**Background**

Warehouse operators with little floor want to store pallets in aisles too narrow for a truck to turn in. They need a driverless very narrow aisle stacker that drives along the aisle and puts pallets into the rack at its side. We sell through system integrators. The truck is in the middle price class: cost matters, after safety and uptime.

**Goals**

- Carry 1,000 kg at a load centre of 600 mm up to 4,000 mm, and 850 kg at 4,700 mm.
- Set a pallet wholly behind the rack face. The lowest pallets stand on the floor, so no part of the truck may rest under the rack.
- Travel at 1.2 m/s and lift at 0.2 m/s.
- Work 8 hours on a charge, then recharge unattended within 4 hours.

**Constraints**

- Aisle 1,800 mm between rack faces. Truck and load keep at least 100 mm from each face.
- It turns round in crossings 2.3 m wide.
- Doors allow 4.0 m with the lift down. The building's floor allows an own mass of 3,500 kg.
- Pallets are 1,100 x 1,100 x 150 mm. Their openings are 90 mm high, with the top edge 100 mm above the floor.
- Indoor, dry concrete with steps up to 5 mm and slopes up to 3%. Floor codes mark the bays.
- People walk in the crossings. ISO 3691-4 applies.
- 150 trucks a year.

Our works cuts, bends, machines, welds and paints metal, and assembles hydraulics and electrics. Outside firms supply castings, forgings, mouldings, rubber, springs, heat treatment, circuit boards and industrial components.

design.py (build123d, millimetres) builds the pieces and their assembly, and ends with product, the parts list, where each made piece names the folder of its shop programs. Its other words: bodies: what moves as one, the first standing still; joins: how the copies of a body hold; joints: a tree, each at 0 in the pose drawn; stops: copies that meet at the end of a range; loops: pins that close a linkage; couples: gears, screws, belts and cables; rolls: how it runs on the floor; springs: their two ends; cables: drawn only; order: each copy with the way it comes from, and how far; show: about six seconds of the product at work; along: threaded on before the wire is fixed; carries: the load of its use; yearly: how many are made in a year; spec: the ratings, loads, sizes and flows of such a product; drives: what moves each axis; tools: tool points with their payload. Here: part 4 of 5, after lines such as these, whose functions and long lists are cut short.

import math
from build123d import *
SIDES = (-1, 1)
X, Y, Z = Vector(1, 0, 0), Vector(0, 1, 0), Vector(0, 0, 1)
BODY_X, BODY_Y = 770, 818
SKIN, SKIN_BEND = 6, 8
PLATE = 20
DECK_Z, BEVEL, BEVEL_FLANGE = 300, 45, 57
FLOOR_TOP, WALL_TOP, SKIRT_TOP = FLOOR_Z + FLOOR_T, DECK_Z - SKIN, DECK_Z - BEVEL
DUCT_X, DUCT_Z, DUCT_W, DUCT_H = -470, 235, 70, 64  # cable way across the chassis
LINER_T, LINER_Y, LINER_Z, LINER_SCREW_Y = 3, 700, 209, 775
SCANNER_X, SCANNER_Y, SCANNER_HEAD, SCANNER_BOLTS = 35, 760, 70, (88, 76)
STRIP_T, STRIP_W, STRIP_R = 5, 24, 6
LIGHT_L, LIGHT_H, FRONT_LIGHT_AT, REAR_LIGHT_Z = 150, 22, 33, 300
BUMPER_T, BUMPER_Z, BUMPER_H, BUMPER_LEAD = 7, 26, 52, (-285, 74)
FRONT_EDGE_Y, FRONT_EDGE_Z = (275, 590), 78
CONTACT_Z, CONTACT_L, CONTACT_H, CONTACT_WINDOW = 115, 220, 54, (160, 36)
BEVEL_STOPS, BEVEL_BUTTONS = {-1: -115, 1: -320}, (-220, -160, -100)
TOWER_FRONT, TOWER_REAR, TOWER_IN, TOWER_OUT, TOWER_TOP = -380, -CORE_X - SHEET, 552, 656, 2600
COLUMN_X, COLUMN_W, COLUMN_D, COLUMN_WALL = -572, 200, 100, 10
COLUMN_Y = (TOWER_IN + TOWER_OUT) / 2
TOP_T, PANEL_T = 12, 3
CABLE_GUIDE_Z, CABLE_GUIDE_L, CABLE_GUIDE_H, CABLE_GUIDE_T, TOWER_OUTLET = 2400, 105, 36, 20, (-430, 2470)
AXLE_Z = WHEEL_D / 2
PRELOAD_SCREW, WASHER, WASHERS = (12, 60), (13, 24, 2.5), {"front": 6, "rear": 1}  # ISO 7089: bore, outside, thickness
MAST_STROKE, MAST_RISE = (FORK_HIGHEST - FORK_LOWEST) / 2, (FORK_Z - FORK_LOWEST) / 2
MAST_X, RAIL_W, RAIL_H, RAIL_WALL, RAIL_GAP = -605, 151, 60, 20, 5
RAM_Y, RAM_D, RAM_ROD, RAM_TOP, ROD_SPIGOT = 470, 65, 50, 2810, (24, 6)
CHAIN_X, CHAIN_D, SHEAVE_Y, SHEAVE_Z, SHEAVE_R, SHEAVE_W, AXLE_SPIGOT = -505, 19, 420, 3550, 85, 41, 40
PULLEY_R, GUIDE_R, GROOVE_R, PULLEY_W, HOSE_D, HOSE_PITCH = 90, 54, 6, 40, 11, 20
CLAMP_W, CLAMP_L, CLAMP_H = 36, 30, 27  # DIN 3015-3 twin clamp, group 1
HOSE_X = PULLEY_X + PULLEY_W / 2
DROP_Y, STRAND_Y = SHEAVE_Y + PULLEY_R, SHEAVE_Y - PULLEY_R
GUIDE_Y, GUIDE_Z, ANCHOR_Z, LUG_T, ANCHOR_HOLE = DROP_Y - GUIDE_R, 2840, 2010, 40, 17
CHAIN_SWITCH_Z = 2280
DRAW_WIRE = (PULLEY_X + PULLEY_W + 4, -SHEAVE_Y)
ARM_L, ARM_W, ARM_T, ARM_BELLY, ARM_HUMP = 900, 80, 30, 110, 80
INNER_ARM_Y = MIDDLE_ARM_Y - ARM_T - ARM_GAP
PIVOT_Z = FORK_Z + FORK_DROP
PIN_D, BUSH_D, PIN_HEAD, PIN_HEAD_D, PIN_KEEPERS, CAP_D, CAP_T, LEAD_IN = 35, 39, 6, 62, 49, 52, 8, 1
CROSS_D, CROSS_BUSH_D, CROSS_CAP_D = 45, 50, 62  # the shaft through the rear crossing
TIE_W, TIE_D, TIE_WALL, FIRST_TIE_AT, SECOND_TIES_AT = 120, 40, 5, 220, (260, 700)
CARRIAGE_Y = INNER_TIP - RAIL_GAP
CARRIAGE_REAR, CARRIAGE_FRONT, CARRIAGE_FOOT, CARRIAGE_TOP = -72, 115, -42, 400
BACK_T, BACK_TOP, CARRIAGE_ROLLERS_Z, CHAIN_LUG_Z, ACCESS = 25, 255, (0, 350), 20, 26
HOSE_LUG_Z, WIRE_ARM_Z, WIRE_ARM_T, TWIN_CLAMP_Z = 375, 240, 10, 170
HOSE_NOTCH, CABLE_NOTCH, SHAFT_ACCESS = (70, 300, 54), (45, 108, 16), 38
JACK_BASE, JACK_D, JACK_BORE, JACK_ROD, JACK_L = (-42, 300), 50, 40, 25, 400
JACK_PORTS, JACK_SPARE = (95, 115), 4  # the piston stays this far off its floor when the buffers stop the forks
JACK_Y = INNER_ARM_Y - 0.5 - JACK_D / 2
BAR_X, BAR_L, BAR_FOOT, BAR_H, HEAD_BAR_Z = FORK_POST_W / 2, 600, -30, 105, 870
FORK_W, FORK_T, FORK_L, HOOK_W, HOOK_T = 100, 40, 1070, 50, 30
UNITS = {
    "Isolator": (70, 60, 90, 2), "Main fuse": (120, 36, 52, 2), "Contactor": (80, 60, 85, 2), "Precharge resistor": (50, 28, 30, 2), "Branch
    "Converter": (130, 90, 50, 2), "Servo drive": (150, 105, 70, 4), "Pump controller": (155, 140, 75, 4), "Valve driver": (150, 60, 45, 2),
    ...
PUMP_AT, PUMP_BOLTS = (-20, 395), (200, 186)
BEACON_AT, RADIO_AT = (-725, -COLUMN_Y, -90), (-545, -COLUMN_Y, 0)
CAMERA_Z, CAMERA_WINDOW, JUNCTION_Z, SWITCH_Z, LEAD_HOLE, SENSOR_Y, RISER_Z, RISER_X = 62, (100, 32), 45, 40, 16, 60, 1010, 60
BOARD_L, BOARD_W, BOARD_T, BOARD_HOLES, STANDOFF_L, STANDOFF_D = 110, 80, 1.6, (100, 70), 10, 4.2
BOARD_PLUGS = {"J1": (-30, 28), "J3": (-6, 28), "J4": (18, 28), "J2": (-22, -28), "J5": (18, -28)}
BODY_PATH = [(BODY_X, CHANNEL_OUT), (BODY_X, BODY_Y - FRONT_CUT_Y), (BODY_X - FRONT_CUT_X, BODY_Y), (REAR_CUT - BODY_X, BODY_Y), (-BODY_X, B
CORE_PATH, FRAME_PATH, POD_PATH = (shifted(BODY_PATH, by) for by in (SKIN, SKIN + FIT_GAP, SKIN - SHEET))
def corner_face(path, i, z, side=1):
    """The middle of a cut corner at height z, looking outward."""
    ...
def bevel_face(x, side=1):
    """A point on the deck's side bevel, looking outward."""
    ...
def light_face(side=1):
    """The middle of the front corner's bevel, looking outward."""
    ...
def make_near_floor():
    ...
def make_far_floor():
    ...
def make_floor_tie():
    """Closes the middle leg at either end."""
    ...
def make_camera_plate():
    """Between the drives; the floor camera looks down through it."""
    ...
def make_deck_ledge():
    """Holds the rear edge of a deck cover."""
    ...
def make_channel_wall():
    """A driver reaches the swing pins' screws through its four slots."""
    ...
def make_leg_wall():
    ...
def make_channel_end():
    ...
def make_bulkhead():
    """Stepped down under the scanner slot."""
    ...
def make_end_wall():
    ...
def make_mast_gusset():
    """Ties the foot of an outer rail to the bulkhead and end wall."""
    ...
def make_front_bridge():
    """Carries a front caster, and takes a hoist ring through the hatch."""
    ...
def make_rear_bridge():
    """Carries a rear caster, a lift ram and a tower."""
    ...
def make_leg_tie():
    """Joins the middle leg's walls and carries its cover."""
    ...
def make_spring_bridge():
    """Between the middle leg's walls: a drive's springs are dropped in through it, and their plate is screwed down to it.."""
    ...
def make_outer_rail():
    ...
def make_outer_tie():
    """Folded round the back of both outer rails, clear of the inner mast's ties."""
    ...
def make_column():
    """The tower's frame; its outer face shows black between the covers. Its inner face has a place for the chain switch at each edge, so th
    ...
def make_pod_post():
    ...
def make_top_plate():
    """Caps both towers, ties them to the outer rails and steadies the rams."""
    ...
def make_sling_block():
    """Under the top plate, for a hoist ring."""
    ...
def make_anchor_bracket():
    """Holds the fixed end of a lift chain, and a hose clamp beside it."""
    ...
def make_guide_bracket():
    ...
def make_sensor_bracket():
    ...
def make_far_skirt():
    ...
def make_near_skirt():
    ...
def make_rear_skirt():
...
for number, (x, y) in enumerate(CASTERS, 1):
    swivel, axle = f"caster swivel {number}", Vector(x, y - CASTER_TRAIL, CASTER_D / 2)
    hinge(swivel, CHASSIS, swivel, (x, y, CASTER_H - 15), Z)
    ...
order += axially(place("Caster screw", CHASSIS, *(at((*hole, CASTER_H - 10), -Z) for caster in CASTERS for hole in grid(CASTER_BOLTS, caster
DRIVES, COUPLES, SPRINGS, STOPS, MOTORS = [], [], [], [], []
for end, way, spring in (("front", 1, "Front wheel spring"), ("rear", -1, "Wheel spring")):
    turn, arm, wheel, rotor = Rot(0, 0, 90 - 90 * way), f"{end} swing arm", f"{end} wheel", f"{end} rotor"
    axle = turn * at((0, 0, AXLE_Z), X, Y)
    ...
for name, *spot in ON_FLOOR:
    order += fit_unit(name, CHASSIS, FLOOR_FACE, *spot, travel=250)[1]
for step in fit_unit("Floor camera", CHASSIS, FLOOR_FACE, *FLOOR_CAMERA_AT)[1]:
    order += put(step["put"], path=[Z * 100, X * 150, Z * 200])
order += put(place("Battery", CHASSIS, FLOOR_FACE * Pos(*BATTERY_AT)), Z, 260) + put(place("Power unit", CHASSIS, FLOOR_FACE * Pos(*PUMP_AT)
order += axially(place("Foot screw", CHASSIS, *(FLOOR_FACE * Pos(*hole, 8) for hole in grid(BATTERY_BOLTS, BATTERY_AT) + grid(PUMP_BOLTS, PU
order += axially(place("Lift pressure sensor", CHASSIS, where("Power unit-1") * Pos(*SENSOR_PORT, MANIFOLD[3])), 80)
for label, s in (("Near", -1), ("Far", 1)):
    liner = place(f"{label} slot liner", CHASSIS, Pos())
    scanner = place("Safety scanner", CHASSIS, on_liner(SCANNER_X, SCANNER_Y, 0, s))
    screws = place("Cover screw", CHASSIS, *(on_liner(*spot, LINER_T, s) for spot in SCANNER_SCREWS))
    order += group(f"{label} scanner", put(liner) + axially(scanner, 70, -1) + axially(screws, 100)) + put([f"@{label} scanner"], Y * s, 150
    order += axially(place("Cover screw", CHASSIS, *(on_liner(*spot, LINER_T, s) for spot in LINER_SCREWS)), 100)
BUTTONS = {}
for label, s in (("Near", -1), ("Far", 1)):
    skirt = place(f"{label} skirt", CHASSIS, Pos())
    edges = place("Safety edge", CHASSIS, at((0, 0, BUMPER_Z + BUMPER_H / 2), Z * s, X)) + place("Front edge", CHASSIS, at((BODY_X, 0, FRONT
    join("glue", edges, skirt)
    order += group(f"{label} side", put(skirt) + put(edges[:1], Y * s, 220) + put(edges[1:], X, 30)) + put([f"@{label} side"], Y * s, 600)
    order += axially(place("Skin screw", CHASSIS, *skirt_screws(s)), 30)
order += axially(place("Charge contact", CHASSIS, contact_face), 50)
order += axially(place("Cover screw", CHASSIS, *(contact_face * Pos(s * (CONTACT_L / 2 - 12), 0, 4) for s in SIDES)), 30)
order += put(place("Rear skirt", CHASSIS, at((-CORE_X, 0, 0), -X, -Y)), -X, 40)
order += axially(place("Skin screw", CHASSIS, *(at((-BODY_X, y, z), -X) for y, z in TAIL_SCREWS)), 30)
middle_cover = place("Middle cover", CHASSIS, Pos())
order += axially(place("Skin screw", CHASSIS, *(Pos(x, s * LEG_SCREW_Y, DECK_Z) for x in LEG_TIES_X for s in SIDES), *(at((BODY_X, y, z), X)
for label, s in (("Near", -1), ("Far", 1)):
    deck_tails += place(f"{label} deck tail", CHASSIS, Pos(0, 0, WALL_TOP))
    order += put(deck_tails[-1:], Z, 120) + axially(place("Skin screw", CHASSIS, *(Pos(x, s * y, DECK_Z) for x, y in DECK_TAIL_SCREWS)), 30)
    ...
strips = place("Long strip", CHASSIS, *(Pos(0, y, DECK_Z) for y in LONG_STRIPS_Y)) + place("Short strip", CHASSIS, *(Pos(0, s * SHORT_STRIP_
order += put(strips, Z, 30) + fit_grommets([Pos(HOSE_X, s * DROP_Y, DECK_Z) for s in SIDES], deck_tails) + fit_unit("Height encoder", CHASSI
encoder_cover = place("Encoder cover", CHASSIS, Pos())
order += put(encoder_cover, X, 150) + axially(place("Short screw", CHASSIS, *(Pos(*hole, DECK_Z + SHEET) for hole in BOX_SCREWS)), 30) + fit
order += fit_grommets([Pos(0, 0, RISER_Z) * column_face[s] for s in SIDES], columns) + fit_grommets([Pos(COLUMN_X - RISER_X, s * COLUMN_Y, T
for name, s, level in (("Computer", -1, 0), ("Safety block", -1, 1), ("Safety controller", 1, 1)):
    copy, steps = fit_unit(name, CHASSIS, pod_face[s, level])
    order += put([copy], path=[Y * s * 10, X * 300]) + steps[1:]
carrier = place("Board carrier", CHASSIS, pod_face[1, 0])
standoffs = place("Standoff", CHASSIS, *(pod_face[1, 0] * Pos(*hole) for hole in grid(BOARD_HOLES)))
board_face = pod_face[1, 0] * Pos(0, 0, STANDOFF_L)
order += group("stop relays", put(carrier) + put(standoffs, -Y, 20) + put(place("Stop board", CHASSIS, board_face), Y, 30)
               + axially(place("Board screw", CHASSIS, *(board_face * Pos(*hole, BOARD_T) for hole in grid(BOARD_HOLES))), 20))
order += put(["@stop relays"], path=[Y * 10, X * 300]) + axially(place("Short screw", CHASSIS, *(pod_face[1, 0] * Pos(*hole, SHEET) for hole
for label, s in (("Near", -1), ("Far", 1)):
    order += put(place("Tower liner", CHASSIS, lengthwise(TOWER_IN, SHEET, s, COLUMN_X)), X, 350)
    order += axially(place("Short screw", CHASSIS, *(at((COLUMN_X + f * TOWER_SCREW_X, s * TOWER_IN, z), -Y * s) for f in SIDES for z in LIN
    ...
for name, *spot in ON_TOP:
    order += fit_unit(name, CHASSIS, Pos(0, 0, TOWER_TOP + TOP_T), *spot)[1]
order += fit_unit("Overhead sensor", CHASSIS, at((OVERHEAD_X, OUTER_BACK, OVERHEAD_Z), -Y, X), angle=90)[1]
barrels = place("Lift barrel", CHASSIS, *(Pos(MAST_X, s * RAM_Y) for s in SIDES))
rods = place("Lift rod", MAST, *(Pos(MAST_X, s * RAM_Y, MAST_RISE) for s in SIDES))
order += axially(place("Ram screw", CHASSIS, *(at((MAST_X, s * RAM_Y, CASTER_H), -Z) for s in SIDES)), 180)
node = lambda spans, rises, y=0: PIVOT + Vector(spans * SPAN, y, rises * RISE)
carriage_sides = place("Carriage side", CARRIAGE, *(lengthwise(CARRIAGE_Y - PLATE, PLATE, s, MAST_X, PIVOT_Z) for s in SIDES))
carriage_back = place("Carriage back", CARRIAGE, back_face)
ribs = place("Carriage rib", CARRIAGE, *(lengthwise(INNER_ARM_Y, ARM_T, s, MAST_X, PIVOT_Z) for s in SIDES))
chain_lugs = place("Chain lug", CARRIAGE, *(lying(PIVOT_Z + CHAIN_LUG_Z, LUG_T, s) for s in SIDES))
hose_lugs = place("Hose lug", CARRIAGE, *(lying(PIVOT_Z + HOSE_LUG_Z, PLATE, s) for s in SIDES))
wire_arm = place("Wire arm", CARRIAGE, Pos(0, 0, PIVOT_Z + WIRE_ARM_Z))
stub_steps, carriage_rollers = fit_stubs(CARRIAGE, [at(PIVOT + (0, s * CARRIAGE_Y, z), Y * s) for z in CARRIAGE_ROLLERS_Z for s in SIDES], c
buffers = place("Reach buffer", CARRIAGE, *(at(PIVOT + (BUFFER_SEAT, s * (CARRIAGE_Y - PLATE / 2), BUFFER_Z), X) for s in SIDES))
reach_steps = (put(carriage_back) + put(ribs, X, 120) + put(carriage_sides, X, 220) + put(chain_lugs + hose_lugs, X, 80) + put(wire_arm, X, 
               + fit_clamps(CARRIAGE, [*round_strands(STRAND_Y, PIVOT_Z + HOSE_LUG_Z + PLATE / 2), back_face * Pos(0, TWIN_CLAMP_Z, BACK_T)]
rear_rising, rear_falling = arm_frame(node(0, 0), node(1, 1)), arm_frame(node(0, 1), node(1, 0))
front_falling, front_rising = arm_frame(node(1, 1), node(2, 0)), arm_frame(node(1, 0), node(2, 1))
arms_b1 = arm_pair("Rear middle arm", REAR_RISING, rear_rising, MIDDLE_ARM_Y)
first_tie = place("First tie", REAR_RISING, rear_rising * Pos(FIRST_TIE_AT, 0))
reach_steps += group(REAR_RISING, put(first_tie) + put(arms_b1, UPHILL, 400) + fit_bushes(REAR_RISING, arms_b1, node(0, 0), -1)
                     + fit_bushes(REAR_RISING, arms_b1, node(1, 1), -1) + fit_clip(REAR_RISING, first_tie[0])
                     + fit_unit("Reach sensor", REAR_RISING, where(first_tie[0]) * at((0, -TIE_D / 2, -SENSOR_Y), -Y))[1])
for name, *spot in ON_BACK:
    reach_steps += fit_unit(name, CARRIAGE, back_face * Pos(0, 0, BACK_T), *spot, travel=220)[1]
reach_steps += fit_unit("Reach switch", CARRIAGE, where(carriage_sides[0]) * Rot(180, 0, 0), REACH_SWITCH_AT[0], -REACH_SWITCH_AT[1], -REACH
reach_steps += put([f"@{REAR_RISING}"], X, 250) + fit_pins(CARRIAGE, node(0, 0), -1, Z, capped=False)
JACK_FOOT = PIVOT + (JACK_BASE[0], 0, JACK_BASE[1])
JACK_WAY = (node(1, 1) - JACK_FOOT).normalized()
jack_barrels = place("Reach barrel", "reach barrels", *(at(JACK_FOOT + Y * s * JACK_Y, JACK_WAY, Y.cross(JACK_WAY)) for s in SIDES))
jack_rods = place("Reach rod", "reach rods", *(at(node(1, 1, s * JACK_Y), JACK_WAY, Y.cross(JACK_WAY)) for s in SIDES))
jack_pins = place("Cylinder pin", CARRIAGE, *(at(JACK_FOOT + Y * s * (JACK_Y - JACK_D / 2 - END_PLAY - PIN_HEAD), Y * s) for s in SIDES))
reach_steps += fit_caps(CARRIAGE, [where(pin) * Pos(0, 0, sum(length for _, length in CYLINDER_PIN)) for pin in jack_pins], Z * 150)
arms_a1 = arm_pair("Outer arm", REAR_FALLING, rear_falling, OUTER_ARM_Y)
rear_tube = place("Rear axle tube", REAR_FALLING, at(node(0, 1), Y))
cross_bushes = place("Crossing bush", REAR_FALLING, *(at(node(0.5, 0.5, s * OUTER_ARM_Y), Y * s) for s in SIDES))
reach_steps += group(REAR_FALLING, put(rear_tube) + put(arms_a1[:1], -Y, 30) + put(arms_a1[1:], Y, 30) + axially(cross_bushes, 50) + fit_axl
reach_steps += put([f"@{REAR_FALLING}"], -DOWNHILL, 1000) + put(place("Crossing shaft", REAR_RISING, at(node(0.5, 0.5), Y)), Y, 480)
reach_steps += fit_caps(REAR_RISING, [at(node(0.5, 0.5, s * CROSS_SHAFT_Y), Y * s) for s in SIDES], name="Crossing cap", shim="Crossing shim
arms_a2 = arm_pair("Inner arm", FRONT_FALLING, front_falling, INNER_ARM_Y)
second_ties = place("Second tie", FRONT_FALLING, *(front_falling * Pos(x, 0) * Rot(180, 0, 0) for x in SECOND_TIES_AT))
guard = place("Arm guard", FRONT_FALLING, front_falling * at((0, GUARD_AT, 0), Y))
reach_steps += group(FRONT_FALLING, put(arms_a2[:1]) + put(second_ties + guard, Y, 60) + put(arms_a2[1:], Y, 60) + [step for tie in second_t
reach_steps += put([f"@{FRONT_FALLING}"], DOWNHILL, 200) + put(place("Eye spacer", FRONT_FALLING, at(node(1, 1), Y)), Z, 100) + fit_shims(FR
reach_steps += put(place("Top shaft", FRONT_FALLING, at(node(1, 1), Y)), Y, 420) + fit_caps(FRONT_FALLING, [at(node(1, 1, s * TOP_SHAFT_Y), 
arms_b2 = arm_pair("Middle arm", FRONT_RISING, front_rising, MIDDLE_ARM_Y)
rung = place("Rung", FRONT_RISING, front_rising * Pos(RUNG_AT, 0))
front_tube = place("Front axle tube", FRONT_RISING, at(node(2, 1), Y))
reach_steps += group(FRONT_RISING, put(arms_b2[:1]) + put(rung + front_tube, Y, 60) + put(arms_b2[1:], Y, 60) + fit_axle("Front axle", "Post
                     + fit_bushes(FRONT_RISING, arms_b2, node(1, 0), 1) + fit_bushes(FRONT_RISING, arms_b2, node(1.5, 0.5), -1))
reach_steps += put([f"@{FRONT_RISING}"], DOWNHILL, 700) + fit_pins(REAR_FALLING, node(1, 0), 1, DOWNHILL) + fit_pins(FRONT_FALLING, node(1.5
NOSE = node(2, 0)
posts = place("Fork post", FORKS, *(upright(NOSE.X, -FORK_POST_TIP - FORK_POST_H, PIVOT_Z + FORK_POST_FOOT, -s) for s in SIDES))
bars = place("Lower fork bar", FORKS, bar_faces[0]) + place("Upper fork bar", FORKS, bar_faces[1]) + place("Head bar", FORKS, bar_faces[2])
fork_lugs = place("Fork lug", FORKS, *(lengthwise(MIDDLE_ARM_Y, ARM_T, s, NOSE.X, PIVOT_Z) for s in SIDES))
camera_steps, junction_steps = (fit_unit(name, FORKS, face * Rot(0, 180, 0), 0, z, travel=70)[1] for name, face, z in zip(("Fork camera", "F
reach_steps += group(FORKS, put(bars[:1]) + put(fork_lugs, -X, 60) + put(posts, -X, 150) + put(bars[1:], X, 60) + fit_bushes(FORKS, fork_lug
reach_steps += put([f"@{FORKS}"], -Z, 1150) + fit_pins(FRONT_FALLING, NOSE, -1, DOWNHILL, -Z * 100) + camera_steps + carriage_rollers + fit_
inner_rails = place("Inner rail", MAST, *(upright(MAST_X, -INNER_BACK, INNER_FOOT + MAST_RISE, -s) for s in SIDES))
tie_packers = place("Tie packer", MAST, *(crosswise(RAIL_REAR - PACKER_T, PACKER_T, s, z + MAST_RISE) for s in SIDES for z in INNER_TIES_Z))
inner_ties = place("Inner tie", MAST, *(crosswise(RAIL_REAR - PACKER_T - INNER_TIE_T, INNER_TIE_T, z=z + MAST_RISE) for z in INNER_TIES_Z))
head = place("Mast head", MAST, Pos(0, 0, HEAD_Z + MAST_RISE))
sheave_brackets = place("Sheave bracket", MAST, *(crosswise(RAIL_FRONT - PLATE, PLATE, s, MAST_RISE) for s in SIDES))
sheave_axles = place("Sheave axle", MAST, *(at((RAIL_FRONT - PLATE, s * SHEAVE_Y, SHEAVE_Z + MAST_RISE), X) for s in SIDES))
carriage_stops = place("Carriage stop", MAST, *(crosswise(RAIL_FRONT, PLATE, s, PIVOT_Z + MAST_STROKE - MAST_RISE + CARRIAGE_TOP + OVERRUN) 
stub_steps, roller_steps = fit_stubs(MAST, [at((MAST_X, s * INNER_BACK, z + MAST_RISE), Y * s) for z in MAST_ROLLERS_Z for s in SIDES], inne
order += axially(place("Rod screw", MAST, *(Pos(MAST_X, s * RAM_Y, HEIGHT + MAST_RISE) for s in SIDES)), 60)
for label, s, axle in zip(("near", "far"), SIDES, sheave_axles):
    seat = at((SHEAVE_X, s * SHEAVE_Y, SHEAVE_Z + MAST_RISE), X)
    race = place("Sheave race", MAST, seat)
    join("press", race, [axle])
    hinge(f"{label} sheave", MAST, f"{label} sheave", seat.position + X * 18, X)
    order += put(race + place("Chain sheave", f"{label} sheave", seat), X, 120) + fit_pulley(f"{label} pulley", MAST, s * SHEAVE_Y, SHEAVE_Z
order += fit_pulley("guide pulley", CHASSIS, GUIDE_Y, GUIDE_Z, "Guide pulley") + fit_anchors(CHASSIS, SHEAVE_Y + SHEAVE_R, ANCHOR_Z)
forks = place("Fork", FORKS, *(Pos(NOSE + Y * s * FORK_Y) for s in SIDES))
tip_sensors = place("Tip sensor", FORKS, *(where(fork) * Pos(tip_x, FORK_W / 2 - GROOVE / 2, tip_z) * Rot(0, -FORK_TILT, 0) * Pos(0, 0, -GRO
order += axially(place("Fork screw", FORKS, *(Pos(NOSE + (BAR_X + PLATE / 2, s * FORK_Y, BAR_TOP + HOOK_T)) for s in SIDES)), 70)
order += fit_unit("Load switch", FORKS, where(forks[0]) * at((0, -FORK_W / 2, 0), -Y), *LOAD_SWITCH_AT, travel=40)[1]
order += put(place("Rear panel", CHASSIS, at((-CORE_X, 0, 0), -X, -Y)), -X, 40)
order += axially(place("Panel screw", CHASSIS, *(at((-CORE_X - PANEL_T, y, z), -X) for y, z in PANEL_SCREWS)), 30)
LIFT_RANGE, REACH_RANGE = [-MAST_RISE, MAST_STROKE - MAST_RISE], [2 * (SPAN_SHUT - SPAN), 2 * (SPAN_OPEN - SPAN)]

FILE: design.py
LOOPS = [
    {"between": [MAST, "mast roller 5"], "type": "slot", "at": hinge_point("mast roller 5"), "axis": [0, 1, 0], "along": [0, 0, 1]},
    {"between": [FRONT_FALLING, FRONT_RISING], "at": list(node(1.5, 0.5)), "axis": [0, 1, 0]},
    {"between": [FORKS, FRONT_FALLING], "at": list(NOSE), "axis": [0, 1, 0]},
    {"between": [FORKS, "post roller 1"], "type": "slot", "at": hinge_point("post roller 1"), "axis": [0, 1, 0], "along": [0, 0, 1]},
    {"between": ["reach rods", FRONT_FALLING], "at": list(node(1, 1)), "axis": [0, 1, 0]},
]
COUPLES.append({"follows": "carriage lift", "drive": "lift", "ratio": 1, "cable": True})
STOPS += [{"joint": "lift", "at": end, "between": [rods[0], barrels[0]]} for end in LIFT_RANGE]
STOPS += [{"joint": "reach", "at": end, "between": pair} for end, pair in zip(REACH_RANGE, ([posts[0], buffers[0]], [jack_rods[0], jack_barrels[0]]))]
# Rated is at 100 bar, which the 4.5 kW pump gives at 24 L/min; peak is at the main relief's 125 bar.
# Lift: the rams stand at 35 bar empty and 5 more for each 100 kg, which their sensor reads. The safety controller stops lift and outward reach at 110% of the load chart, or when a fork catches under a beam.
# The proportional valve lowers at 4 to 200 mm/s, whatever the load, in a loop with the height encoder.
# Reach: the rod sides pull 15.3 kN, and the figures hold at full reach, where the need is greatest and the scissor's leverage is 1 to 3.5. Folded it is 1 to 17, and the forks get 0.88 kN.
# Drawing in lifts the scissor (0.8 kN when open); with friction and the mast's lean, 1000 kg asks 0.43 kN folded and 2.1 kN open, 49 bar at most. The empty forks ask 23 bar at most.
# The reach relief, lowest without current, is set 0.4 kN at the forks above that need, for the arm's angle, the direction and the weighed load.
# Going out, the scissor's weight pushes and the counterbalance valve holds it back, so the sensors on both cylinder ports give the net force, and 0.4 kN from what is expected stops the stroke.
# At full height it takes 1.0 kN folded, and 1.9 kN open, to lift the empty truck's front casters.
DRIVES += [{"joint": "lift", "by": [barrels[0], rods[0]], "rated": 39200, "peak": 49000, "speed": 100, "brake": True},
           {"joint": "reach", "by": [jack_barrels[0], jack_rods[0]], "rated": 4400, "peak": 5500, "speed": 180, "brake": True}]


# ================================================================ chains, hoses and cables
# 48 V, 250 A, 50 mm2: battery plug > isolator > main fuse > first contactor > second contactor > branch fuses. The precharge resistor bridges the second contactor.
# Branches, each with its own plus and minus: 150 A, 35 mm2 to the pump controller (110 A); 80 A, 25 mm2 to each servo drive (50 A, 150 A for seconds).
# Each servo drive has a 4 x 10 mm2 power cable and an encoder and brake cable to its motor.
# Charging, 70 A: contact block > charge contactor, which the pump controller closes only at the charger > 100 A fuse in the main fuse holder.
# The key switch wakes the battery's management board, and without it the battery is dead; the computer reads charge and temperature from it by CAN.
# 24 V, 12 A: 15 A fuse > converter > safety controller's supply terminals (7 A), which feed the far side and, through the cross loom, the safety block, the computer and all on the near side.
# 24 V, 4 A: converter > stop board > first contactor's coil (J3) and the valve driver's outputs (J4).
# The valve driver switches the lift, reach-out and reach-in coils, sets the current of the lowering valve and the reach relief, reads the lift pressure sensor,
# and closes the second contactor once the drives are charged.
# 24 V, 1.5 A, from outside: a recovery pack with a hold-to-run button > release socket > key switch > both motors' brakes. A dead truck then rolls with about 1 kN.
# A bus cable from the safety controller carries CAN, torque-off and the brakes' 24 V to both drives, the pump controller and the valve driver.
# Stop buttons, safety edges, scanners, chain switches, height encoder and mast cable have two channels to the safety controller or to its remote block; none goes through the computer.
# A trip opens the stop board's loop, which drops both contactors and the valves, and the brakes close. The break contacts of both relays and both contactors' mirror contacts
# are read back in series, so one that has welded forbids the restart.
# The mast cable feeds the carriage's I/O module, which serves the reach valve and its pressure sensors, the arm's angle sensor, the reach switch, the fork camera, both tip sensors and the load switch.
# The overhead sensor feeds and reads its two camera heads, each by one lead along the top plate.
CABLES = []
HOSE, POWER, SIGNAL, PIPE = "black rubber", "orange rubber", "dark grey rubber", "blackened steel"
PIPE_D = 10


def mark(body, point, way):
    return [[body, [round(v, 2) for v in Vector(point)], [round(v, 4) for v in Vector(way).normalized()]]]


def run(body, d, *points):
    """Waypoints along straights on one body, with corners rounded for a cable of diameter d."""
    points = [Vector(p) for p in points]
    ways = [(b - a).normalized() for a, b in zip(points, points[1:])]
    wanted = [0, *((3.3 * d + 4) * math.tan(math.radians(a.get_angle(b)) / 2) for a, b in zip(ways, ways[1:])), 0]
    room = [min(1, (b - a).length / max(first + second, 1)) for a, b, first, second in zip(points, points[1:], wanted, wanted[1:])]
    marks = [(points[0], ways[0])]
    for i in range(1, len(points) - 1):
        cut = wanted[i] * min(room[i - 1:i + 1])
        marks += [(points[i] - ways[i - 1] * cut, ways[i - 1]), (points[i] + ways[i] * cut, ways[i])]
    marks.append((points[-1], ways[-1]))
    return [step for (point, way), after in zip(marks, [*marks[1:], None]) if not after or (after[0] - point).length > 1 for step in mark(body, point, way)]


def cable(d, finish, *parts):
    CABLES.append({"d": d, "finish": finish, "through": [point for part in parts for point in part]})


def wire(d, finish, *points, body=CHASSIS):
    cable(d, finish, run(body, d, *points))


def leaving(face, start, length):
    """Two points on the axis of a plug: its root, and one further out."""
    return [(face * Pos(0, 0, start)).position, (face * Pos(0, 0, start + length)).position]


def out_of(copy, index, length=0):
    return leaving(where(copy) * socket_on(copy.rpartition("-")[0], index), -3, length)


def up_from(copy, index, z):
    socket = out_of(copy, index)[0]
    return [socket, Vector(socket.X, socket.Y, z)]


def jumper(d, finish, start, end, z):
    """From the top of one unit in the deck to another."""
    wire(d, finish, *up_from(*start, z), *up_from(*end, z)[::-1])


def over_wheel(x, side, radius):
    """Up the fixed strand, over a wheel at the mast head and down toward the carriage."""
    z = SHEAVE_Z + MAST_RISE
    return mark(MAST, (x, side * (SHEAVE_Y + radius), z), Z) + mark(MAST, (x, side * SHEAVE_Y, z + radius), -Y * side) + mark(MAST, (x, side * (SHEAVE_Y - radius), z), -Z)


def down_to_carriage(x, side, z, socket):
    """From the carriage's clamp in through the notch in its side plate, past the folded scissor and down into a socket."""
    notch = MAST_X + HOSE_NOTCH[0] + 30
    return [(x, side * STRAND_Y, CARRIAGE_CLAMP_Z), (x, side * STRAND_Y, PIVOT_Z + z), (notch, side * (CARRIAGE_Y + 5), PIVOT_Z + z), (notch - 12, side * (CARRIAGE_Y - 38), PIVOT_Z + z),
            (MAST_X + 15, side * (CARRIAGE_Y - 42), PIVOT_Z + z), (socket.X, socket.Y, PIVOT_Z + z), socket]


def along_back(copy, index, z, depth, y):
    """From under a unit on the lift carriage, along its back plate and through the notch in a rib."""
    socket = out_of(copy, index, 12)
    return [*socket, (BACK_FACE_X + depth, socket[0].Y, PIVOT_Z + z), (BACK_FACE_X + depth, y, PIVOT_Z + z)]


# ---------------------------------------------------------------- leaf chains, 2 to 1, and the height encoder's wire
ANCHOR_TOP = ANCHOR_STUD + ANCHOR_HEAD - ANCHOR_UNDER
for s in SIDES:
    cable(CHAIN_D, "blackened steel", mark(CHASSIS, (CHAIN_X, s * (SHEAVE_Y + SHEAVE_R), ANCHOR_Z + ANCHOR_TOP), Z), over_wheel(CHAIN_X, s, SHEAVE_R),
          mark(CARRIAGE, (CHAIN_X, s * (SHEAVE_Y - SHEAVE_R), PIVOT_Z + CHAIN_LUG_Z + ANCHOR_TOP), -Z))
cable(1, "steel", mark(CHASSIS, (*DRAW_WIRE, DECK_Z + UNITS["Height encoder"][2]), Z), mark(CARRIAGE, (*DRAW_WIRE, PIVOT_Z + WIRE_ARM_Z), Z))

# ---------------------------------------------------------------- oil runs in steel pipes; hoses only go over the mast head and swing with the reach cylinders
LOW_LANE, PIPE_LANE_X, PIPE_LANE_Y = DUCT_Z - 21, DUCT_X - 27, DROP_Y - 4
RAM_PORT_X, BACK_FACE_X = MAST_X + RAM_D / 2, MAST_X + CARRIAGE_REAR + BACK_T
MAST_CLAMP_Z, CARRIAGE_CLAMP_Z = ANCHOR_Z + LUG_T / 2, PIVOT_Z + HOSE_LUG_Z + PLATE / 2


def from_manifold(i, y, z):
    x = PUMP_AT[0] + MANIFOLD[0] + 15 + 24 * i
    return [(x, PUMP_AT[1] + MANIFOLD[2], z), (x, y, z)]


wire(PIPE_D, PIPE, *from_manifold(0, PIPE_LANE_Y, 180), (-260, PIPE_LANE_Y, 180), (-360, RAM_Y + 3, LOW_LANE), (RAM_PORT_X, RAM_Y + 3, LOW_LANE))
wire(PIPE_D, PIPE, *from_manifold(1, PIPE_LANE_Y, 162), (-230, PIPE_LANE_Y, 162), (-340, RAM_Y - 12, LOW_LANE), (PIPE_LANE_X, RAM_Y - 12, LOW_LANE), (PIPE_LANE_X, -RAM_Y, LOW_LANE),
     (RAM_PORT_X, -RAM_Y, LOW_LANE))
for i, s in enumerate(SIDES):
    cock = out_of("Lowering cock-1", i, 38 + 14 * i)
    wire(8, PIPE, *from_manifold(2 + i, cock[1].Y, cock[1].Z), *cock[::-1])
    x, z = HOSE_X + s * HOSE_PITCH / 2, 196 + 16 * i
    wire(PIPE_D, PIPE, *from_manifold(2 + i, DROP_Y, z), (-100, DROP_Y, z), (-200, DROP_Y, z + 32), (x, DROP_Y, z + 32), (x, DROP_Y, MAST_CLAMP_Z))
    cable(HOSE_D, HOSE, mark(CHASSIS, (x, DROP_Y, MAST_CLAMP_Z), Z), mark(CHASSIS, (x, DROP_Y, GUIDE_Z), Z), over_wheel(x, 1, PULLEY_R), mark(CARRIAGE, (x, STRAND_Y, CARRIAGE_CLAMP_Z), -Z))
    wire(PIPE_D, PIPE, *down_to_carriage(x, 1, HOSE_NOTCH[1] + s * 12, out_of("Reach valve-1", i)[0]), body=CARRIAGE)
    clamp, z = Vector(BACK_FACE_X + CLAMP_H / 2, -s * HOSE_PITCH / 2, PIVOT_Z + TWIN_CLAMP_Z), 84 - 30 * i
    wire(8, PIPE, *along_back("Reach valve-1", 3 + i, z, 5, INNER_ARM_Y - 15), (clamp.X, clamp.Y, PIVOT_Z + z), clamp, body=CARRIAGE)
    tee = JACK_FOOT + JACK_WAY * JACK_PORTS[i] + JACK_WAY.cross(Y) * s * 10
    cable(HOSE_D, HOSE, run(CARRIAGE, HOSE_D, clamp, clamp + Z * CLAMP_L / 2), mark("reach barrels", tee + Y * clamp.Y, JACK_WAY))
    wire(8, PIPE, *(tee + Y * side * (JACK_Y - JACK_D / 2 + 2) for side in SIDES), body="reach barrels")

# ---------------------------------------------------------------- 48 V
FUSE, BRANCH, CONVERTER, PUMP_DRIVE, VALVES = "Main fuse-1", "Branch fuse-1", "Converter-1", "Pump controller-1", "Valve driver-1"
FIRST, SECOND, CHARGER, REAR_SERVO, FRONT_SERVO = "Contactor-1", "Contactor-2", "Contactor-3", "Servo drive-1", "Servo drive-2"
BATTERY_SOCKET, BATTERY_SIGNALS = (where("Battery-1") * Pos(*BATTERY_PLUG)).position - X * 15, (where("Battery-1") * Pos(*BATTERY_DATA)).position - X * 5
for i, (finish, end) in enumerate(((POWER, ("Isolator-1", 0)), (HOSE, (FUSE, 1)))):
    x, y, socket = DUCT_X - 10 + 17 * i, 9 - 18 * i - BATTERY_SOCKET.Y, out_of(*end)[0]
    wire(14, finish, (BATTERY_SOCKET.X, -y, LOW_LANE), (x, -y, LOW_LANE), (x, y, LOW_LANE), (socket.X, y, LOW_LANE), (socket.X, y + 90, socket.Z), socket)
    wire(12, finish, *up_from(PUMP_DRIVE, 2 - i, 283), *((PUMP_AT[0] - 35 + 25 * i, PUMP_AT[1], z) for z in (283, FLOOR_TOP + PUMP_AXIS + 75)))
    wire(4, POWER, *out_of(SECOND, 3 + i, 14), *out_of("Precharge resistor-1", i, 14)[::-1])
wire(14, POWER, out_of("Isolator-1", 1)[0], out_of(FUSE, 0)[0])
for d, finish, start, end, z in [
        (14, POWER, (FUSE, 2), (FIRST, 2), 215), (14, POWER, (FIRST, 0), (SECOND, 2), 195), (14, POWER, (SECOND, 1), (BRANCH, 0), 245), (14, HOSE, (FUSE, 5), (BRANCH, 7), 270),
        (12, POWER, (BRANCH, 2), (PUMP_DRIVE, 6), 220), (12, HOSE, (BRANCH, 5), (PUMP_DRIVE, 3), 285),
        (10, POWER, (BRANCH, 3), (REAR_SERVO, 5), 220), (10, HOSE, (BRANCH, 4), (REAR_SERVO, 3), 195), (10, POWER, (BRANCH, 6), (FRONT_SERVO, 5), 175), (10, HOSE, (BRANCH, 1), (FRONT_SERVO, 2), 265),
        (7, POWER, (FUSE, 4), (CONVERTER, 1), 175), (10, POWER, (CHARGER, 2), (FUSE, 3), 270), (5, SIGNAL, (PUMP_DRIVE, 0), (CHARGER, 1), 180), (6, SIGNAL, (VALVES, 6), (SECOND, 0), 235),
        (7, SIGNAL, (REAR_SERVO, 2), (FRONT_SERVO, 3), 195), (7, SIGNAL, (FRONT_SERVO, 4), (PUMP_DRIVE, 4), 195), (7, SIGNAL, (PUMP_DRIVE, 5), (VALVES, 8), 230)]:
    jumper(d, finish, start, end, z)
for s, finish, x, z, end in ((-1, HOSE, -280, 200, (FUSE, 6)), (1, POWER, 350, 195, (CHARGER, 0))):
    wire(10, finish, (s * 60, BODY_Y - 25, CONTACT_Z), (s * 60, 720, CONTACT_Z), (s * 120, LINER_Y - 5, z), (x, LINER_Y - 5, z), *up_from(*end, z)[::-1])

for (arm, way), servo in zip(MOTORS, (FRONT_SERVO, REAR_SERVO)):
    for i, (d, finish, top) in enumerate(((16, POWER, 268), (7, SIGNAL, 285))):
        x, y, z, plug = DUCT_X + 6.5 + 10.5 * way, 341 - 11 * way, 238 + 20 * i, Vector(way * MOTOR_PLUG_X, 18 - 36 * i, AXLE_Z + MOTOR_PLUG_Z)
        leg = [(x, 70, z), (150, 70, z), (240, plug.Y, z)] if way > 0 else [(x, plug.Y, z)]
        cable(d, finish, run(CHASSIS, d, *up_from(servo, i, top), (-260, y + 40, top), (-350, y, z), (x, y, z), *leg, (plug.X - 50, plug.Y, z)), mark(arm, plug, -Z))

# ---------------------------------------------------------------- 24 V and signals; each hub has a row of sockets below and one above, counted from its middle toward the forks
HUBS, POD_LANE_Y, OUTER_LANE_Y, POD_FRONT_X = {-1: "Safety block-1", 1: "Safety controller-1"}, 742, 756, TOWER_FRONT - 15


def below_hub(side, k, length=60):
    return out_of(HUBS[side], 3 + side * k, length)


def above_hub(side, k, length=45):
    return out_of(HUBS[side], 10 + side * k, length)


def under_the_hub(side, k):
    socket = below_hub(side, k)
    return [(socket[0].X, side * POD_LANE_Y, 620), *socket[::-1]]


def up_the_pod(side, k, y, z):
    """From a lane under the pod, up in front of the lower unit and into the hub."""
    x = below_hub(side, k)[0].X
    return [(x, side * y, z), (x, side * y, 330), (x, side * POD_LANE_Y, 420), *under_the_hub(side, k)]


def over_the_hub(side, k, z):
    socket = above_hub(side, k)
    return [(socket[0].X, side * OUTER_LANE_Y, z), (socket[0].X, side * OUTER_LANE_Y, socket[1].Z), *socket[::-1]]


def up_the_column(side, k, x):
    """From the top of a hub, in through the column's grommet."""
    socket, entry = above_hub(side, k)[0], COLUMN_X + 8 * k
    return [socket, (entry, socket.Y, RISER_Z), (entry, side * COLUMN_Y, RISER_Z), (x, side * COLUMN_Y, RISER_Z + 300)]


def at_board(plug):
    return leaving(board_face * Pos(*BOARD_PLUGS[plug]), BOARD_T, 50)


def behind(face):
    return leaving(face, -BUTTON_BACK, -22)


for i, (x, y) in enumerate([*COILS, SENSOR_PORT]):
    wire(5, SIGNAL, *up_from(VALVES, i, 283), *((PUMP_AT[0] + x, PUMP_AT[1] + y, z) for z in (283, FLOOR_TOP + MANIFOLD[3] + COIL_H)))
for plug, d, start in (("J1", 8, [*up_from(CONVERTER, 2, 190), (-270, 664, 190), (-350, 664, 225)]), ("J3", 6, [*up_from(FIRST, 1, 255), (-320, 677, 255), (-380, 677, 255), (-420, 664, 255)]),
                       ("J4", 6, [*up_from(VALVES, 7, 280), (255, 664, 280)])):
    (_, y, z), front = start[-1], at_board(plug)[1]
    wire(d, SIGNAL, *start, (front.X, y, z), (front.X, y, 330), (front.X, front.Y, 420), *at_board(plug)[::-1])
for plug, k in (("J2", -2), ("J5", 2)):
    wire(6, SIGNAL, *at_board(plug), at_board(plug)[1] + Z * 70, *below_hub(1, k, 50)[::-1])
wire(8, SIGNAL, *up_from(CONVERTER, 0, 150), (-300, 710, 150), (POD_FRONT_X, 630, 150), (POD_FRONT_X, 630, 400), (POD_FRONT_X, OUTER_LANE_Y, 540), *over_the_hub(1, 0, 700))
wire(7, SIGNAL, *up_from(REAR_SERVO, 4, 245), (-100, 677, 245), *up_the_pod(1, 1, 677, 245))
loom = {s: [(PIPE_LANE_X, s * DROP_Y, 243), (-448, s * 600, 243), (-448, s * 640, 330), (-448, s * POD_LANE_Y, 480), *under_the_hub(s, 3)] for s in SIDES}
wire(9, SIGNAL, *loom[-1][::-1], *loom[1])
wire(9, SIGNAL, out_of("Computer-1", 2)[0], below_hub(-1, 2)[0])
camera_socket, battery_socket = (out_of("Computer-1", i)[0] for i in (0, 1))
wire(6, SIGNAL, *up_from("Floor camera-1", 0, 225), (-120, -70, 225), (-380, -70, 255), (DUCT_X, -70, 255), (DUCT_X, -440, 255), (-437, -490, 225), (-437, camera_socket.Y, 225),
     *up_from("Computer-1", 0, 225)[::-1])
data, key = BATTERY_SIGNALS - Z * 7, BATTERY_SIGNALS + Z * 7
wire(5, SIGNAL, data, data - X * 35, (-385, battery_socket.Y, data.Z), *up_from("Computer-1", 1, data.Z)[::-1])
wire(4, SIGNAL, key, (POD_FRONT_X, key.Y, key.Z), (POD_FRONT_X, key.Y, 700), (-440, -700, 1000), *behind(where(BUTTONS["console", -1, 2]))[::-1])
wire(4, SIGNAL, *behind(where(BUTTONS["console", 1, 2])), *behind(where(BUTTONS["console", 1, 1]))[::-1])
encoder_lead = out_of("Height encoder-1", 0, 45)
wire(5, SIGNAL, *encoder_lead, (encoder_lead[1].X, encoder_lead[1].Y, 271), (-437, -560, 271), (-437, -664, 271), *up_the_pod(-1, 1, 664, 271))
release_socket, release_key = (behind(where(BUTTONS["release", name])) for name in ("Release socket", "Key switch"))
wire(4, SIGNAL, *release_socket, *release_key[::-1])
(front_arm, _), (rear_arm, _), RELEASE_Y, MOTOR_PLUG_TOP = *MOTORS, -29, AXLE_Z + MOTOR_PLUG_Z
cable(4, SIGNAL, run(CHASSIS, 4, *release_key, (520, -724, 283), (605, -724, 283), (605, -688, 283), (-335, -688, 283), (-335, -325, 283), (-385, -325, 240), (-450, -325, 240),
                     (-450, -45, 240), (-395, RELEASE_Y, 240)), mark(rear_arm, (-MOTOR_PLUG_X - 15, RELEASE_Y, MOTOR_PLUG_TOP), -Z))
cable(4, SIGNAL, mark(rear_arm, (15 - MOTOR_PLUG_X, RELEASE_Y, MOTOR_PLUG_TOP), Z), run(CHASSIS, 4, *((s * (MOTOR_PLUG_X - 70), RELEASE_Y, 245) for s in SIDES)),
      mark(front_arm, (MOTOR_PLUG_X - 15, RELEASE_Y, MOTOR_PLUG_TOP), -Z))
wire(6, SIGNAL, *up_the_column(-1, 0, RADIO_AT[0]), out_of("Radio-1", 0)[0])
for s, lead, switch in zip(SIDES, (out_of("Beacon-1", 0, 10), out_of("Overhead sensor-1", 0, 70)), ("Chain switch-1", "Chain switch-2")):
    wire(6, SIGNAL, (SCANNER_X - SCANNER_BODY[0] / 2, s * SCANNER_Y, 195), (-240, s * SCANNER_Y, 195), (-310, s * 692, 195), (-380, s * 692, 225), *up_the_pod(s, 0, 692, 225))
    wire(3, HOSE, (BODY_X + STRIP_T / 2, s * FRONT_EDGE_Y[1], FRONT_EDGE_Z - 6), (BODY_X + STRIP_T / 2, s * (BODY_PATH[1][1] + 2), FRONT_EDGE_Z - 6), (BODY_X - 1, s * (BODY_PATH[1][1] + 6), FRONT_EDGE_Z - 6))
    wire(4, SIGNAL, *((BUMPER_LEAD[0], s * y, z) for y, z in ((BODY_Y, BUMPER_LEAD[1]), (790, BUMPER_LEAD[1]), (790, 175))), (POD_FRONT_X, s * 715, 175), (POD_FRONT_X, s * 645, 175),
         (POD_FRONT_X, s * 645, 340), (POD_FRONT_X - 15, s * OUTER_LANE_Y, 440), *over_the_hub(s, -2, 600))
    wire(5, SIGNAL, *leaving(light_face(s), -SKIN - 14, -25), (610, s * 709, 262), (560, s * 709, 283), *up_the_pod(s, -1, 709, 283))
    wire(5, SIGNAL, *leaving(corner_face(CORE_PATH, 3, REAR_LIGHT_Z, s), -14, -30), *over_the_hub(s, -3, 640))
    backs = [behind(bevel_face(x, s)) for x in (BEVEL_STOPS[s], *BEVEL_BUTTONS * (s > 0))]
    wire(5, SIGNAL, *backs[0], (BEVEL_STOPS[s] - 50, s * 718, 270), *up_the_pod(s, -3, 718, 270))
    for first, second in zip(backs, backs[1:]):
        wire(4, SIGNAL, *first, *second[::-1])
    for i in (0, 1):
        wire(4, SIGNAL, *behind(where(BUTTONS["console", s, i])), *above_hub(s, 2 + i, 80)[::-1])
    wire(6, SIGNAL, *up_the_column(s, -1, COLUMN_X - RISER_X), (COLUMN_X - RISER_X, s * COLUMN_Y, min(lead[0].Z, TOWER_TOP + 90)), *lead[::-1])
    head, box, z = out_of(f"Overhead head-{1 + (s > 0)}", 0, 35), out_of("Overhead sensor-1", 1 + (s > 0))[0], TOWER_TOP + TOP_T + 4
    wire(4, SIGNAL, *head, (head[0].X, s * (TOWER_IN + 4), z), (-680, s * (TOWER_IN + 4), z), (box.X, s * (TOWER_IN - 20), z), (box.X, box.Y, z), box)
    wire(5, SIGNAL, *up_the_column(s, 1, CHAIN_X), (CHAIN_X, s * COLUMN_Y, CHAIN_SWITCH_Z), out_of(switch, 0)[0])

# ---------------------------------------------------------------- the mast cable, and on along the scissor to the forks
IO_BOX, MAST_CABLE_X, JUNCTION = "Carriage controller-1", HOSE_X + HOSE_PITCH / 2, "Fork junction-1"
cable(HOSE_D, HOSE, run(CHASSIS, HOSE_D, *up_the_pod(-1, -2, 664, 200)[::-1], (MAST_CABLE_X, -664, 200), (MAST_CABLE_X, -DROP_Y, 200), (MAST_CABLE_X, -DROP_Y, CABLE_GUIDE_Z + CABLE_GUIDE_H)),
      over_wheel(MAST_CABLE_X, -1, PULLEY_R), run(CARRIAGE, HOSE_D, *down_to_carriage(MAST_CABLE_X, -1, HOSE_NOTCH[1], out_of(IO_BOX, 0)[0])))


def along_arm(body, frame, x, offset, y):
    return mark(body, (frame * Pos(x, offset, -y)).position, Plane(frame).x_dir)


wire(5, SIGNAL, *along_back(IO_BOX, 2, 68, 3, 0), *along_back("Reach valve-1", 2, 68, 3, 0)[-2::-1], body=CARRIAGE)
wire(4, SIGNAL, *up_from("Reach switch-1", 0, PIVOT_Z + 262), (MAST_X, -230, PIVOT_Z + 262), *up_from(IO_BOX, 4, PIVOT_Z + 262)[::-1], body=CARRIAGE)
cable(4, SIGNAL, run(CARRIAGE, 4, *along_back(IO_BOX, 1, 88, 4, 12 - INNER_ARM_Y), (BACK_FACE_X + 35, -70, PIVOT_Z + 88)), run(REAR_RISING, 4, *out_of("Reach sensor-1", 0, 30)[::-1]))
camera_inlet = out_of("Fork camera-1", 0, 42)
CLIP_OFFSET, CLIP_Y = TIE_D / 2 + CLIP_HIGH, [(where(f"Cable clip-{i}") * Pos(0, CLIP_REACH, 0)).position.Y for i in (1, 2)]
cable(7, HOSE, run(CARRIAGE, 7, *along_back(IO_BOX, 3, 54, 5, 22 - INNER_ARM_Y), (BACK_FACE_X + 35, -65, PIVOT_Z + 54)),
      *(along_arm(REAR_RISING, rear_rising, x, offset, CLIP_Y[0]) for x, offset in ((FIRST_TIE_AT - 65, -CLIP_OFFSET), (FIRST_TIE_AT + 75, -CLIP_OFFSET), (ARM_L / 2, -CROSS_D / 2 - 8), (ARM_L - 170, 10))),
      *(along_arm(FRONT_FALLING, front_falling, x, CLIP_OFFSET, CLIP_Y[1]) for x in (170, SECOND_TIES_AT[1] + 65)), run(FORKS, 7, camera_inlet[1] + (-8, 0, 27), *camera_inlet[::-1]))
BETWEEN_BARS, LEAD_Z = NOSE.X + BAR_X + 7, PIVOT_Z + LEAD_WAY[-1][1]
camera_lead, switch_lead = out_of("Fork camera-1", 1, 22), out_of("Load switch-1", 0)[0]
wire(4, SIGNAL, *camera_lead, camera_lead[1] + Z * 40, (NOSE.X + BAR_X - 12, camera_lead[0].Y, LEAD_Z - 75), *up_from(JUNCTION, 1, LEAD_Z - 20)[::-1], body=FORKS)
wire(4, SIGNAL, *up_from("Load switch-1", 0, LEAD_Z - 30), (BETWEEN_BARS, switch_lead.Y, LEAD_Z - 30), (BETWEEN_BARS, -100, LEAD_Z - 30), *up_from(JUNCTION, 2, LEAD_Z - 30)[::-1], body=FORKS)
for fork, index in zip(forks, (3, 0)):
    y = where(fork).position.Y + FORK_W / 2 - GROOVE / 2
    groove = [NOSE + (x, y, z) for x, z in (on_blade(TIP_SENSOR_X, GROOVE), *LEAD_WAY[1:3])]
    wire(4, SIGNAL, *groove, (BETWEEN_BARS, y, LEAD_Z), (BETWEEN_BARS, math.copysign(100, y), LEAD_Z), *up_from(JUNCTION, index, LEAD_Z)[::-1], body=FORKS)


def copies_of(name, piece):
    return [spot * piece for spot in PLACES[name]]


if __name__ == "__main__":
    assembly = Compound(children=[
        *copies_of("Near floor", make_near_floor()),  # Near floor
        *copies_of("Far floor", make_far_floor()),  # Far floor
        *copies_of("Floor tie", make_floor_tie()),  # Floor tie
        *copies_of("Camera plate", make_camera_plate()),  # Camera plate
        *copies_of("Deck ledge", make_deck_ledge()),  # Deck ledge
        *copies_of("Leg wall", make_leg_wall()),  # Leg wall
        *copies_of("Channel wall", make_channel_wall()),  # Channel wall
        *copies_of("Channel end", make_channel_end()),  # Channel end
        *copies_of("Leg tie", make_leg_tie()),  # Leg tie
        *copies_of("Spring bridge", make_spring_bridge()),  # Spring bridge
        *copies_of("Bulkhead", make_bulkhead()),  # Bulkhead
        *copies_of("End wall", make_end_wall()),  # End wall
        *copies_of("Outer rail", make_outer_rail()),  # Outer rail
        *copies_of("Mast gusset", make_mast_gusset()),  # Mast gusset
        *copies_of("Rear bridge", make_rear_bridge()),  # Rear bridge
        *copies_of("Front bridge", make_front_bridge()),  # Front bridge
        *copies_of("Column", make_column()),  # Column
        *copies_of("Pod post", make_pod_post()),  # Pod post
        *copies_of("Outer tie", make_outer_tie()),  # Outer tie

        *copies_of("Anchor bracket", make_anchor_bracket()),  # Anchor bracket
        *copies_of("Top plate", make_top_plate()),  # Top plate
        *copies_of("Sling block", make_sling_block()),  # Sling block
        *copies_of("Guide bracket", make_guide_bracket()),  # Guide bracket
        *copies_of("Guide axle", make_guide_axle()),  # Guide axle
        *copies_of("Sensor bracket", make_sensor_bracket()),  # Sensor bracket
        *copies_of("Hose clamp", make_hose_clamp()),  # Hose clamp
        *copies_of("Clamp screw", cap_screw(6, 35)),  # Clamp screw
        *copies_of("Caster plate", make_caster_plate()),  # Caster plate
        *copies_of("Caster fork", make_caster_fork()),  # Caster fork
        *copies_of("Caster wheel", make_caster_wheel()),  # Caster wheel
        *copies_of("Caster screw", cap_screw(12, 25)),  # Caster screw
        *copies_of("Swing side", make_swing_side()),  # Swing side
        *copies_of("Swing flange", make_swing_flange()),  # Swing flange
        *copies_of("Spring seat", make_spring_seat()),  # Spring seat
        *copies_of("Swing bush", make_swing_bush()),  # Swing bush
        *copies_of("Spring guide", make_spring_guide()),  # Spring guide
        *copies_of("Wheel spring", wheel_spring("rear")),  # Wheel spring
        *copies_of("Front wheel spring", wheel_spring("front")),  # Front wheel spring
        *copies_of("Spring plate", make_spring_plate()),  # Spring plate
        *copies_of("Preload washer", ring(*WASHER[:2], 0, WASHER[2])),  # Preload washer
        *copies_of("Preload screw", sunk_screw(*PRELOAD_SCREW)),  # Preload screw
        *copies_of("Reducer case", make_reducer_case()),  # Reducer case
        *copies_of("Reducer output", make_reducer_output()),  # Reducer output
        *copies_of("Reducer input", make_reducer_input()),  # Reducer input
        *copies_of("Motor case", make_motor_case()),  # Motor case
        *copies_of("Motor rotor", make_motor_rotor()),  # Motor rotor
        *copies_of("Drive wheel", make_drive_wheel()),  # Drive wheel
        *copies_of("Reducer screw", cap_screw(10, 30)),  # Reducer screw
        *copies_of("Motor screw", cap_screw(8, 25)),  # Motor screw
        *copies_of("Swing pin", make_swing_pin()),  # Swing pin
        *copies_of("Panel screw", button_screw(6, 12)),  # Panel screw
        *copies_of("Wear plug", make_wear_plug()),  # Wear plug
        *copies_of("Main fuse", unit("Main fuse")),  # Main fuse
        *copies_of("Isolator", unit("Isolator")),  # Isolator
        *copies_of("Precharge resistor", unit("Precharge resistor")),  # Precharge resistor
        *copies_of("Branch fuse", unit("Branch fuse")),  # Branch fuse
        *copies_of("Valve driver", unit("Valve driver")),  # Valve driver
        *copies_of("Lowering cock", unit("Lowering cock")),  # Lowering cock
        *copies_of("Unit screw", cap_screw(5, 10)),  # Unit screw
        *copies_of("Contactor", unit("Contactor")),  # Contactor
        *copies_of("Converter", unit("Converter", fins=3)),  # Converter
        *copies_of("Servo drive", unit("Servo drive", fins=4)),  # Servo drive
        *copies_of("Pump controller", unit("Pump controller", fins=6)),  # Pump controller
        *copies_of("Floor camera", unit("Floor camera")),  # Floor camera
        *copies_of("Battery", make_battery()),  # Battery
        *copies_of("Power unit", make_power_unit()),  # Power unit
        *copies_of("Lift pressure sensor", make_lift_pressure_sensor()),  # Lift pressure sensor
        *copies_of("Foot screw", cap_screw(10, 25)),  # Foot screw
        *copies_of("Near slot liner", make_near_slot_liner()),  # Near slot liner
        *copies_of("Safety scanner", make_safety_scanner()),  # Safety scanner
        *copies_of("Cover screw", button_screw(5, 10)),  # Cover screw
        *copies_of("Far slot liner", make_far_slot_liner()),  # Far slot liner
        *copies_of("Near skirt", make_near_skirt()),  # Near skirt
        *copies_of("Corner light", make_corner_light()),  # Corner light
        *copies_of("Safety edge", make_safety_edge()),  # Safety edge
        *copies_of("Front edge", make_front_edge()),  # Front edge
        *copies_of("Skin screw", sunk_screw(6, 16)),  # Skin screw
        *copies_of("Far skirt", make_far_skirt()),  # Far skirt
        *copies_of("Charge contact", make_charge_contact()),  # Charge contact
        *copies_of("Rear skirt", make_rear_skirt()),  # Rear skirt
        *copies_of("Middle cover", make_middle_cover()),  # Middle cover
        *copies_of("Near deck tail", make_near_deck_tail()),  # Near deck tail
        *copies_of("Near deck cover", make_near_deck_cover()),  # Near deck cover
        *copies_of("Stop button", make_stop_button()),  # Stop button
        *copies_of("Button nut", nut(BUTTON_D, 25, 4)),  # Button nut
        *copies_of("Hatch", make_hatch()),  # Hatch
        *copies_of("Short screw", button_screw(5, 8)),  # Short screw
        *copies_of("Far deck tail", make_far_deck_tail()),  # Far deck tail
        *copies_of("Far deck cover", make_far_deck_cover()),  # Far deck cover
        *copies_of("Push button", make_push_button()),  # Push button
        *copies_of("Key switch", make_key_switch()),  # Key switch
        *copies_of("Release socket", make_release_socket()),  # Release socket
        *copies_of("Release plate", make_release_plate()),  # Release plate
        *copies_of("Long strip", make_long_strip()),  # Long strip
        *copies_of("Short strip", make_short_strip()),  # Short strip
        *copies_of("Grommet", make_grommet()),  # Grommet
        *copies_of("Height encoder", unit("Height encoder")),  # Height encoder
        *copies_of("Encoder cover", make_encoder_cover()),  # Encoder cover
        *copies_of("Radio", unit("Radio", turret=28)),  # Radio
        *copies_of("Computer", unit("Computer", fins=7)),  # Computer
        *copies_of("Safety controller", unit("Safety controller")),  # Safety controller
        *copies_of("Safety block", unit("Safety block")),  # Safety block
        *copies_of("Board carrier", make_board_carrier()),  # Board carrier
        *copies_of("Standoff", ring(3, STANDOFF_D, 0, STANDOFF_L)),  # Standoff
        *copies_of("Stop board", make_stop_board()),  # Stop board
        *copies_of("Board screw", cap_screw(3, 8)),  # Board screw
        *copies_of("Tower liner", make_tower_liner()),  # Tower liner
        *copies_of("Chain switch", unit("Chain switch", turret=14)),  # Chain switch
        *copies_of("Near pod front", make_near_pod_front()),  # Near pod front
        *copies_of("Near pod rear", make_near_pod_rear()),  # Near pod rear
        *copies_of("Console", make_console()),  # Console
        *copies_of("Button plate", make_button_plate()),  # Button plate
        *copies_of("Near tower front", make_near_tower_front()),  # Near tower front
        *copies_of("Cable guide", make_cable_guide()),  # Cable guide
        *copies_of("Guide screw", button_screw(5, 16)),  # Guide screw
        *copies_of("Near tower rear", make_near_tower_rear()),  # Near tower rear
        *copies_of("Far pod front", make_far_pod_front()),  # Far pod front
        *copies_of("Far pod rear", make_far_pod_rear()),  # Far pod rear
        *copies_of("Far tower front", make_far_tower_front()),  # Far tower front
        *copies_of("Far tower rear", make_far_tower_rear()),  # Far tower rear
        *copies_of("Beacon", unit("Beacon", turret=65)),  # Beacon
        *copies_of("Overhead sensor", unit("Overhead sensor")),  # Overhead sensor
        *copies_of("Overhead head", make_overhead_head()),  # Overhead head
        *copies_of("Lift barrel", make_lift_barrel()),  # Lift barrel
        *copies_of("Lift rod", make_lift_rod()),  # Lift rod
        *copies_of("Ram screw", cap_screw(10, 35)),  # Ram screw
        *copies_of("Carriage side", make_carriage_side()),  # Carriage side
        *copies_of("Carriage back", make_carriage_back()),  # Carriage back
        *copies_of("Carriage rib", make_carriage_rib()),  # Carriage rib
        *copies_of("Chain lug", make_chain_lug()),  # Chain lug
        *copies_of("Hose lug", make_hose_lug()),  # Hose lug
        *copies_of("Wire arm", make_wire_arm()),  # Wire arm
        *copies_of("Reach buffer", make_reach_buffer()),  # Reach buffer
        *copies_of("Reach switch", unit("Reach switch")),  # Reach switch
        *copies_of("Mast stub", make_mast_stub()),  # Mast stub
        *copies_of("Mast roller race", roller_race("Mast")),  # Mast roller race
        *copies_of("Mast roller", roller("Mast")),  # Mast roller
        *copies_of("Pad shim", make_pad_shim()),  # Pad shim
        *copies_of("Thrust pad", make_thrust_pad()),  # Thrust pad
        *copies_of("Pad screw", sunk_screw(8, 35)),  # Pad screw
        *copies_of("Rear middle arm", make_rear_middle_arm()),  # Rear middle arm
        *copies_of("Middle arm", make_middle_arm()),  # Middle arm
        *copies_of("First tie", make_first_tie()),  # First tie
        *copies_of("Arm bush", make_arm_bush()),  # Arm bush
        *copies_of("Joint shim", shim_pack(PIN_D)),  # Joint shim
        *copies_of("Crossing shim", shim_pack(CROSS_D)),  # Crossing shim
        *copies_of("Cable clip", make_cable_clip()),  # Cable clip
        *copies_of("Reach sensor", unit("Reach sensor")),  # Reach sensor
        *copies_of("Reach valve", unit("Reach valve")),  # Reach valve
        *copies_of("Carriage controller", unit("Carriage controller")),  # Carriage controller
        *copies_of("Pivot pin", make_pivot_pin()),  # Pivot pin
        *copies_of("Keeper screw", button_screw(6, 16)),  # Keeper screw
        *copies_of("Pin cap", make_pin_cap()),  # Pin cap
        *copies_of("Cap screw", sunk_screw(10, 25)),  # Cap screw
        *copies_of("Reach barrel", make_reach_barrel()),  # Reach barrel
        *copies_of("Reach rod", make_reach_rod()),  # Reach rod
        *copies_of("Eye spacer", make_eye_spacer()),  # Eye spacer
        *copies_of("Cylinder pin", make_cylinder_pin()),  # Cylinder pin
        *copies_of("Outer arm", make_outer_arm()),  # Outer arm
        *copies_of("Rear axle", make_rear_axle()),  # Rear axle
        *copies_of("Rear axle tube", make_rear_axle_tube()),  # Rear axle tube
        *copies_of("Rear axle spacer", make_rear_axle_spacer()),  # Rear axle spacer
        *copies_of("Crossing bush", make_crossing_bush()),  # Crossing bush
        *copies_of("Crossing shaft", make_crossing_shaft()),  # Crossing shaft
        *copies_of("Crossing cap", make_crossing_cap()),  # Crossing cap
        *copies_of("Inner arm", make_inner_arm()),  # Inner arm
        *copies_of("Second tie", make_second_tie()),  # Second tie
        *copies_of("Arm guard", make_arm_guard()),  # Arm guard
        *copies_of("Top shaft", make_top_shaft()),  # Top shaft
        *copies_of("Rung", make_rung()),  # Rung
        *copies_of("Front axle", make_front_axle()),  # Front axle
        *copies_of("Front axle tube", make_front_axle_tube()),  # Front axle tube
        *copies_of("Front axle spacer", make_front_axle_spacer()),  # Front axle spacer
        *copies_of("Post roller race", roller_race("Post")),  # Post roller race
        *copies_of("Post roller", roller("Post")),  # Post roller
        *copies_of("Fork post", make_fork_post()),  # Fork post
        *copies_of("Lower fork bar", make_lower_fork_bar()),  # Lower fork bar
        *copies_of("Upper fork bar", make_upper_fork_bar()),  # Upper fork bar
        *copies_of("Head bar", make_head_bar()),  # Head bar
        *copies_of("Fork lug", make_fork_lug()),  # Fork lug
        *copies_of("Chain anchor", make_chain_anchor()),  # Chain anchor
        *copies_of("Anchor nut", nut(16, 24, ANCHOR_NUT)),  # Anchor nut
        *copies_of("Inner rail", make_inner_rail()),  # Inner rail
        *copies_of("Tie packer", make_tie_packer()),  # Tie packer
        *copies_of("Inner tie", make_inner_tie()),  # Inner tie
        *copies_of("Mast head", make_mast_head()),  # Mast head
        *copies_of("Carriage stop", make_carriage_stop()),  # Carriage stop
        *copies_of("Sheave bracket", make_sheave_bracket()),  # Sheave bracket
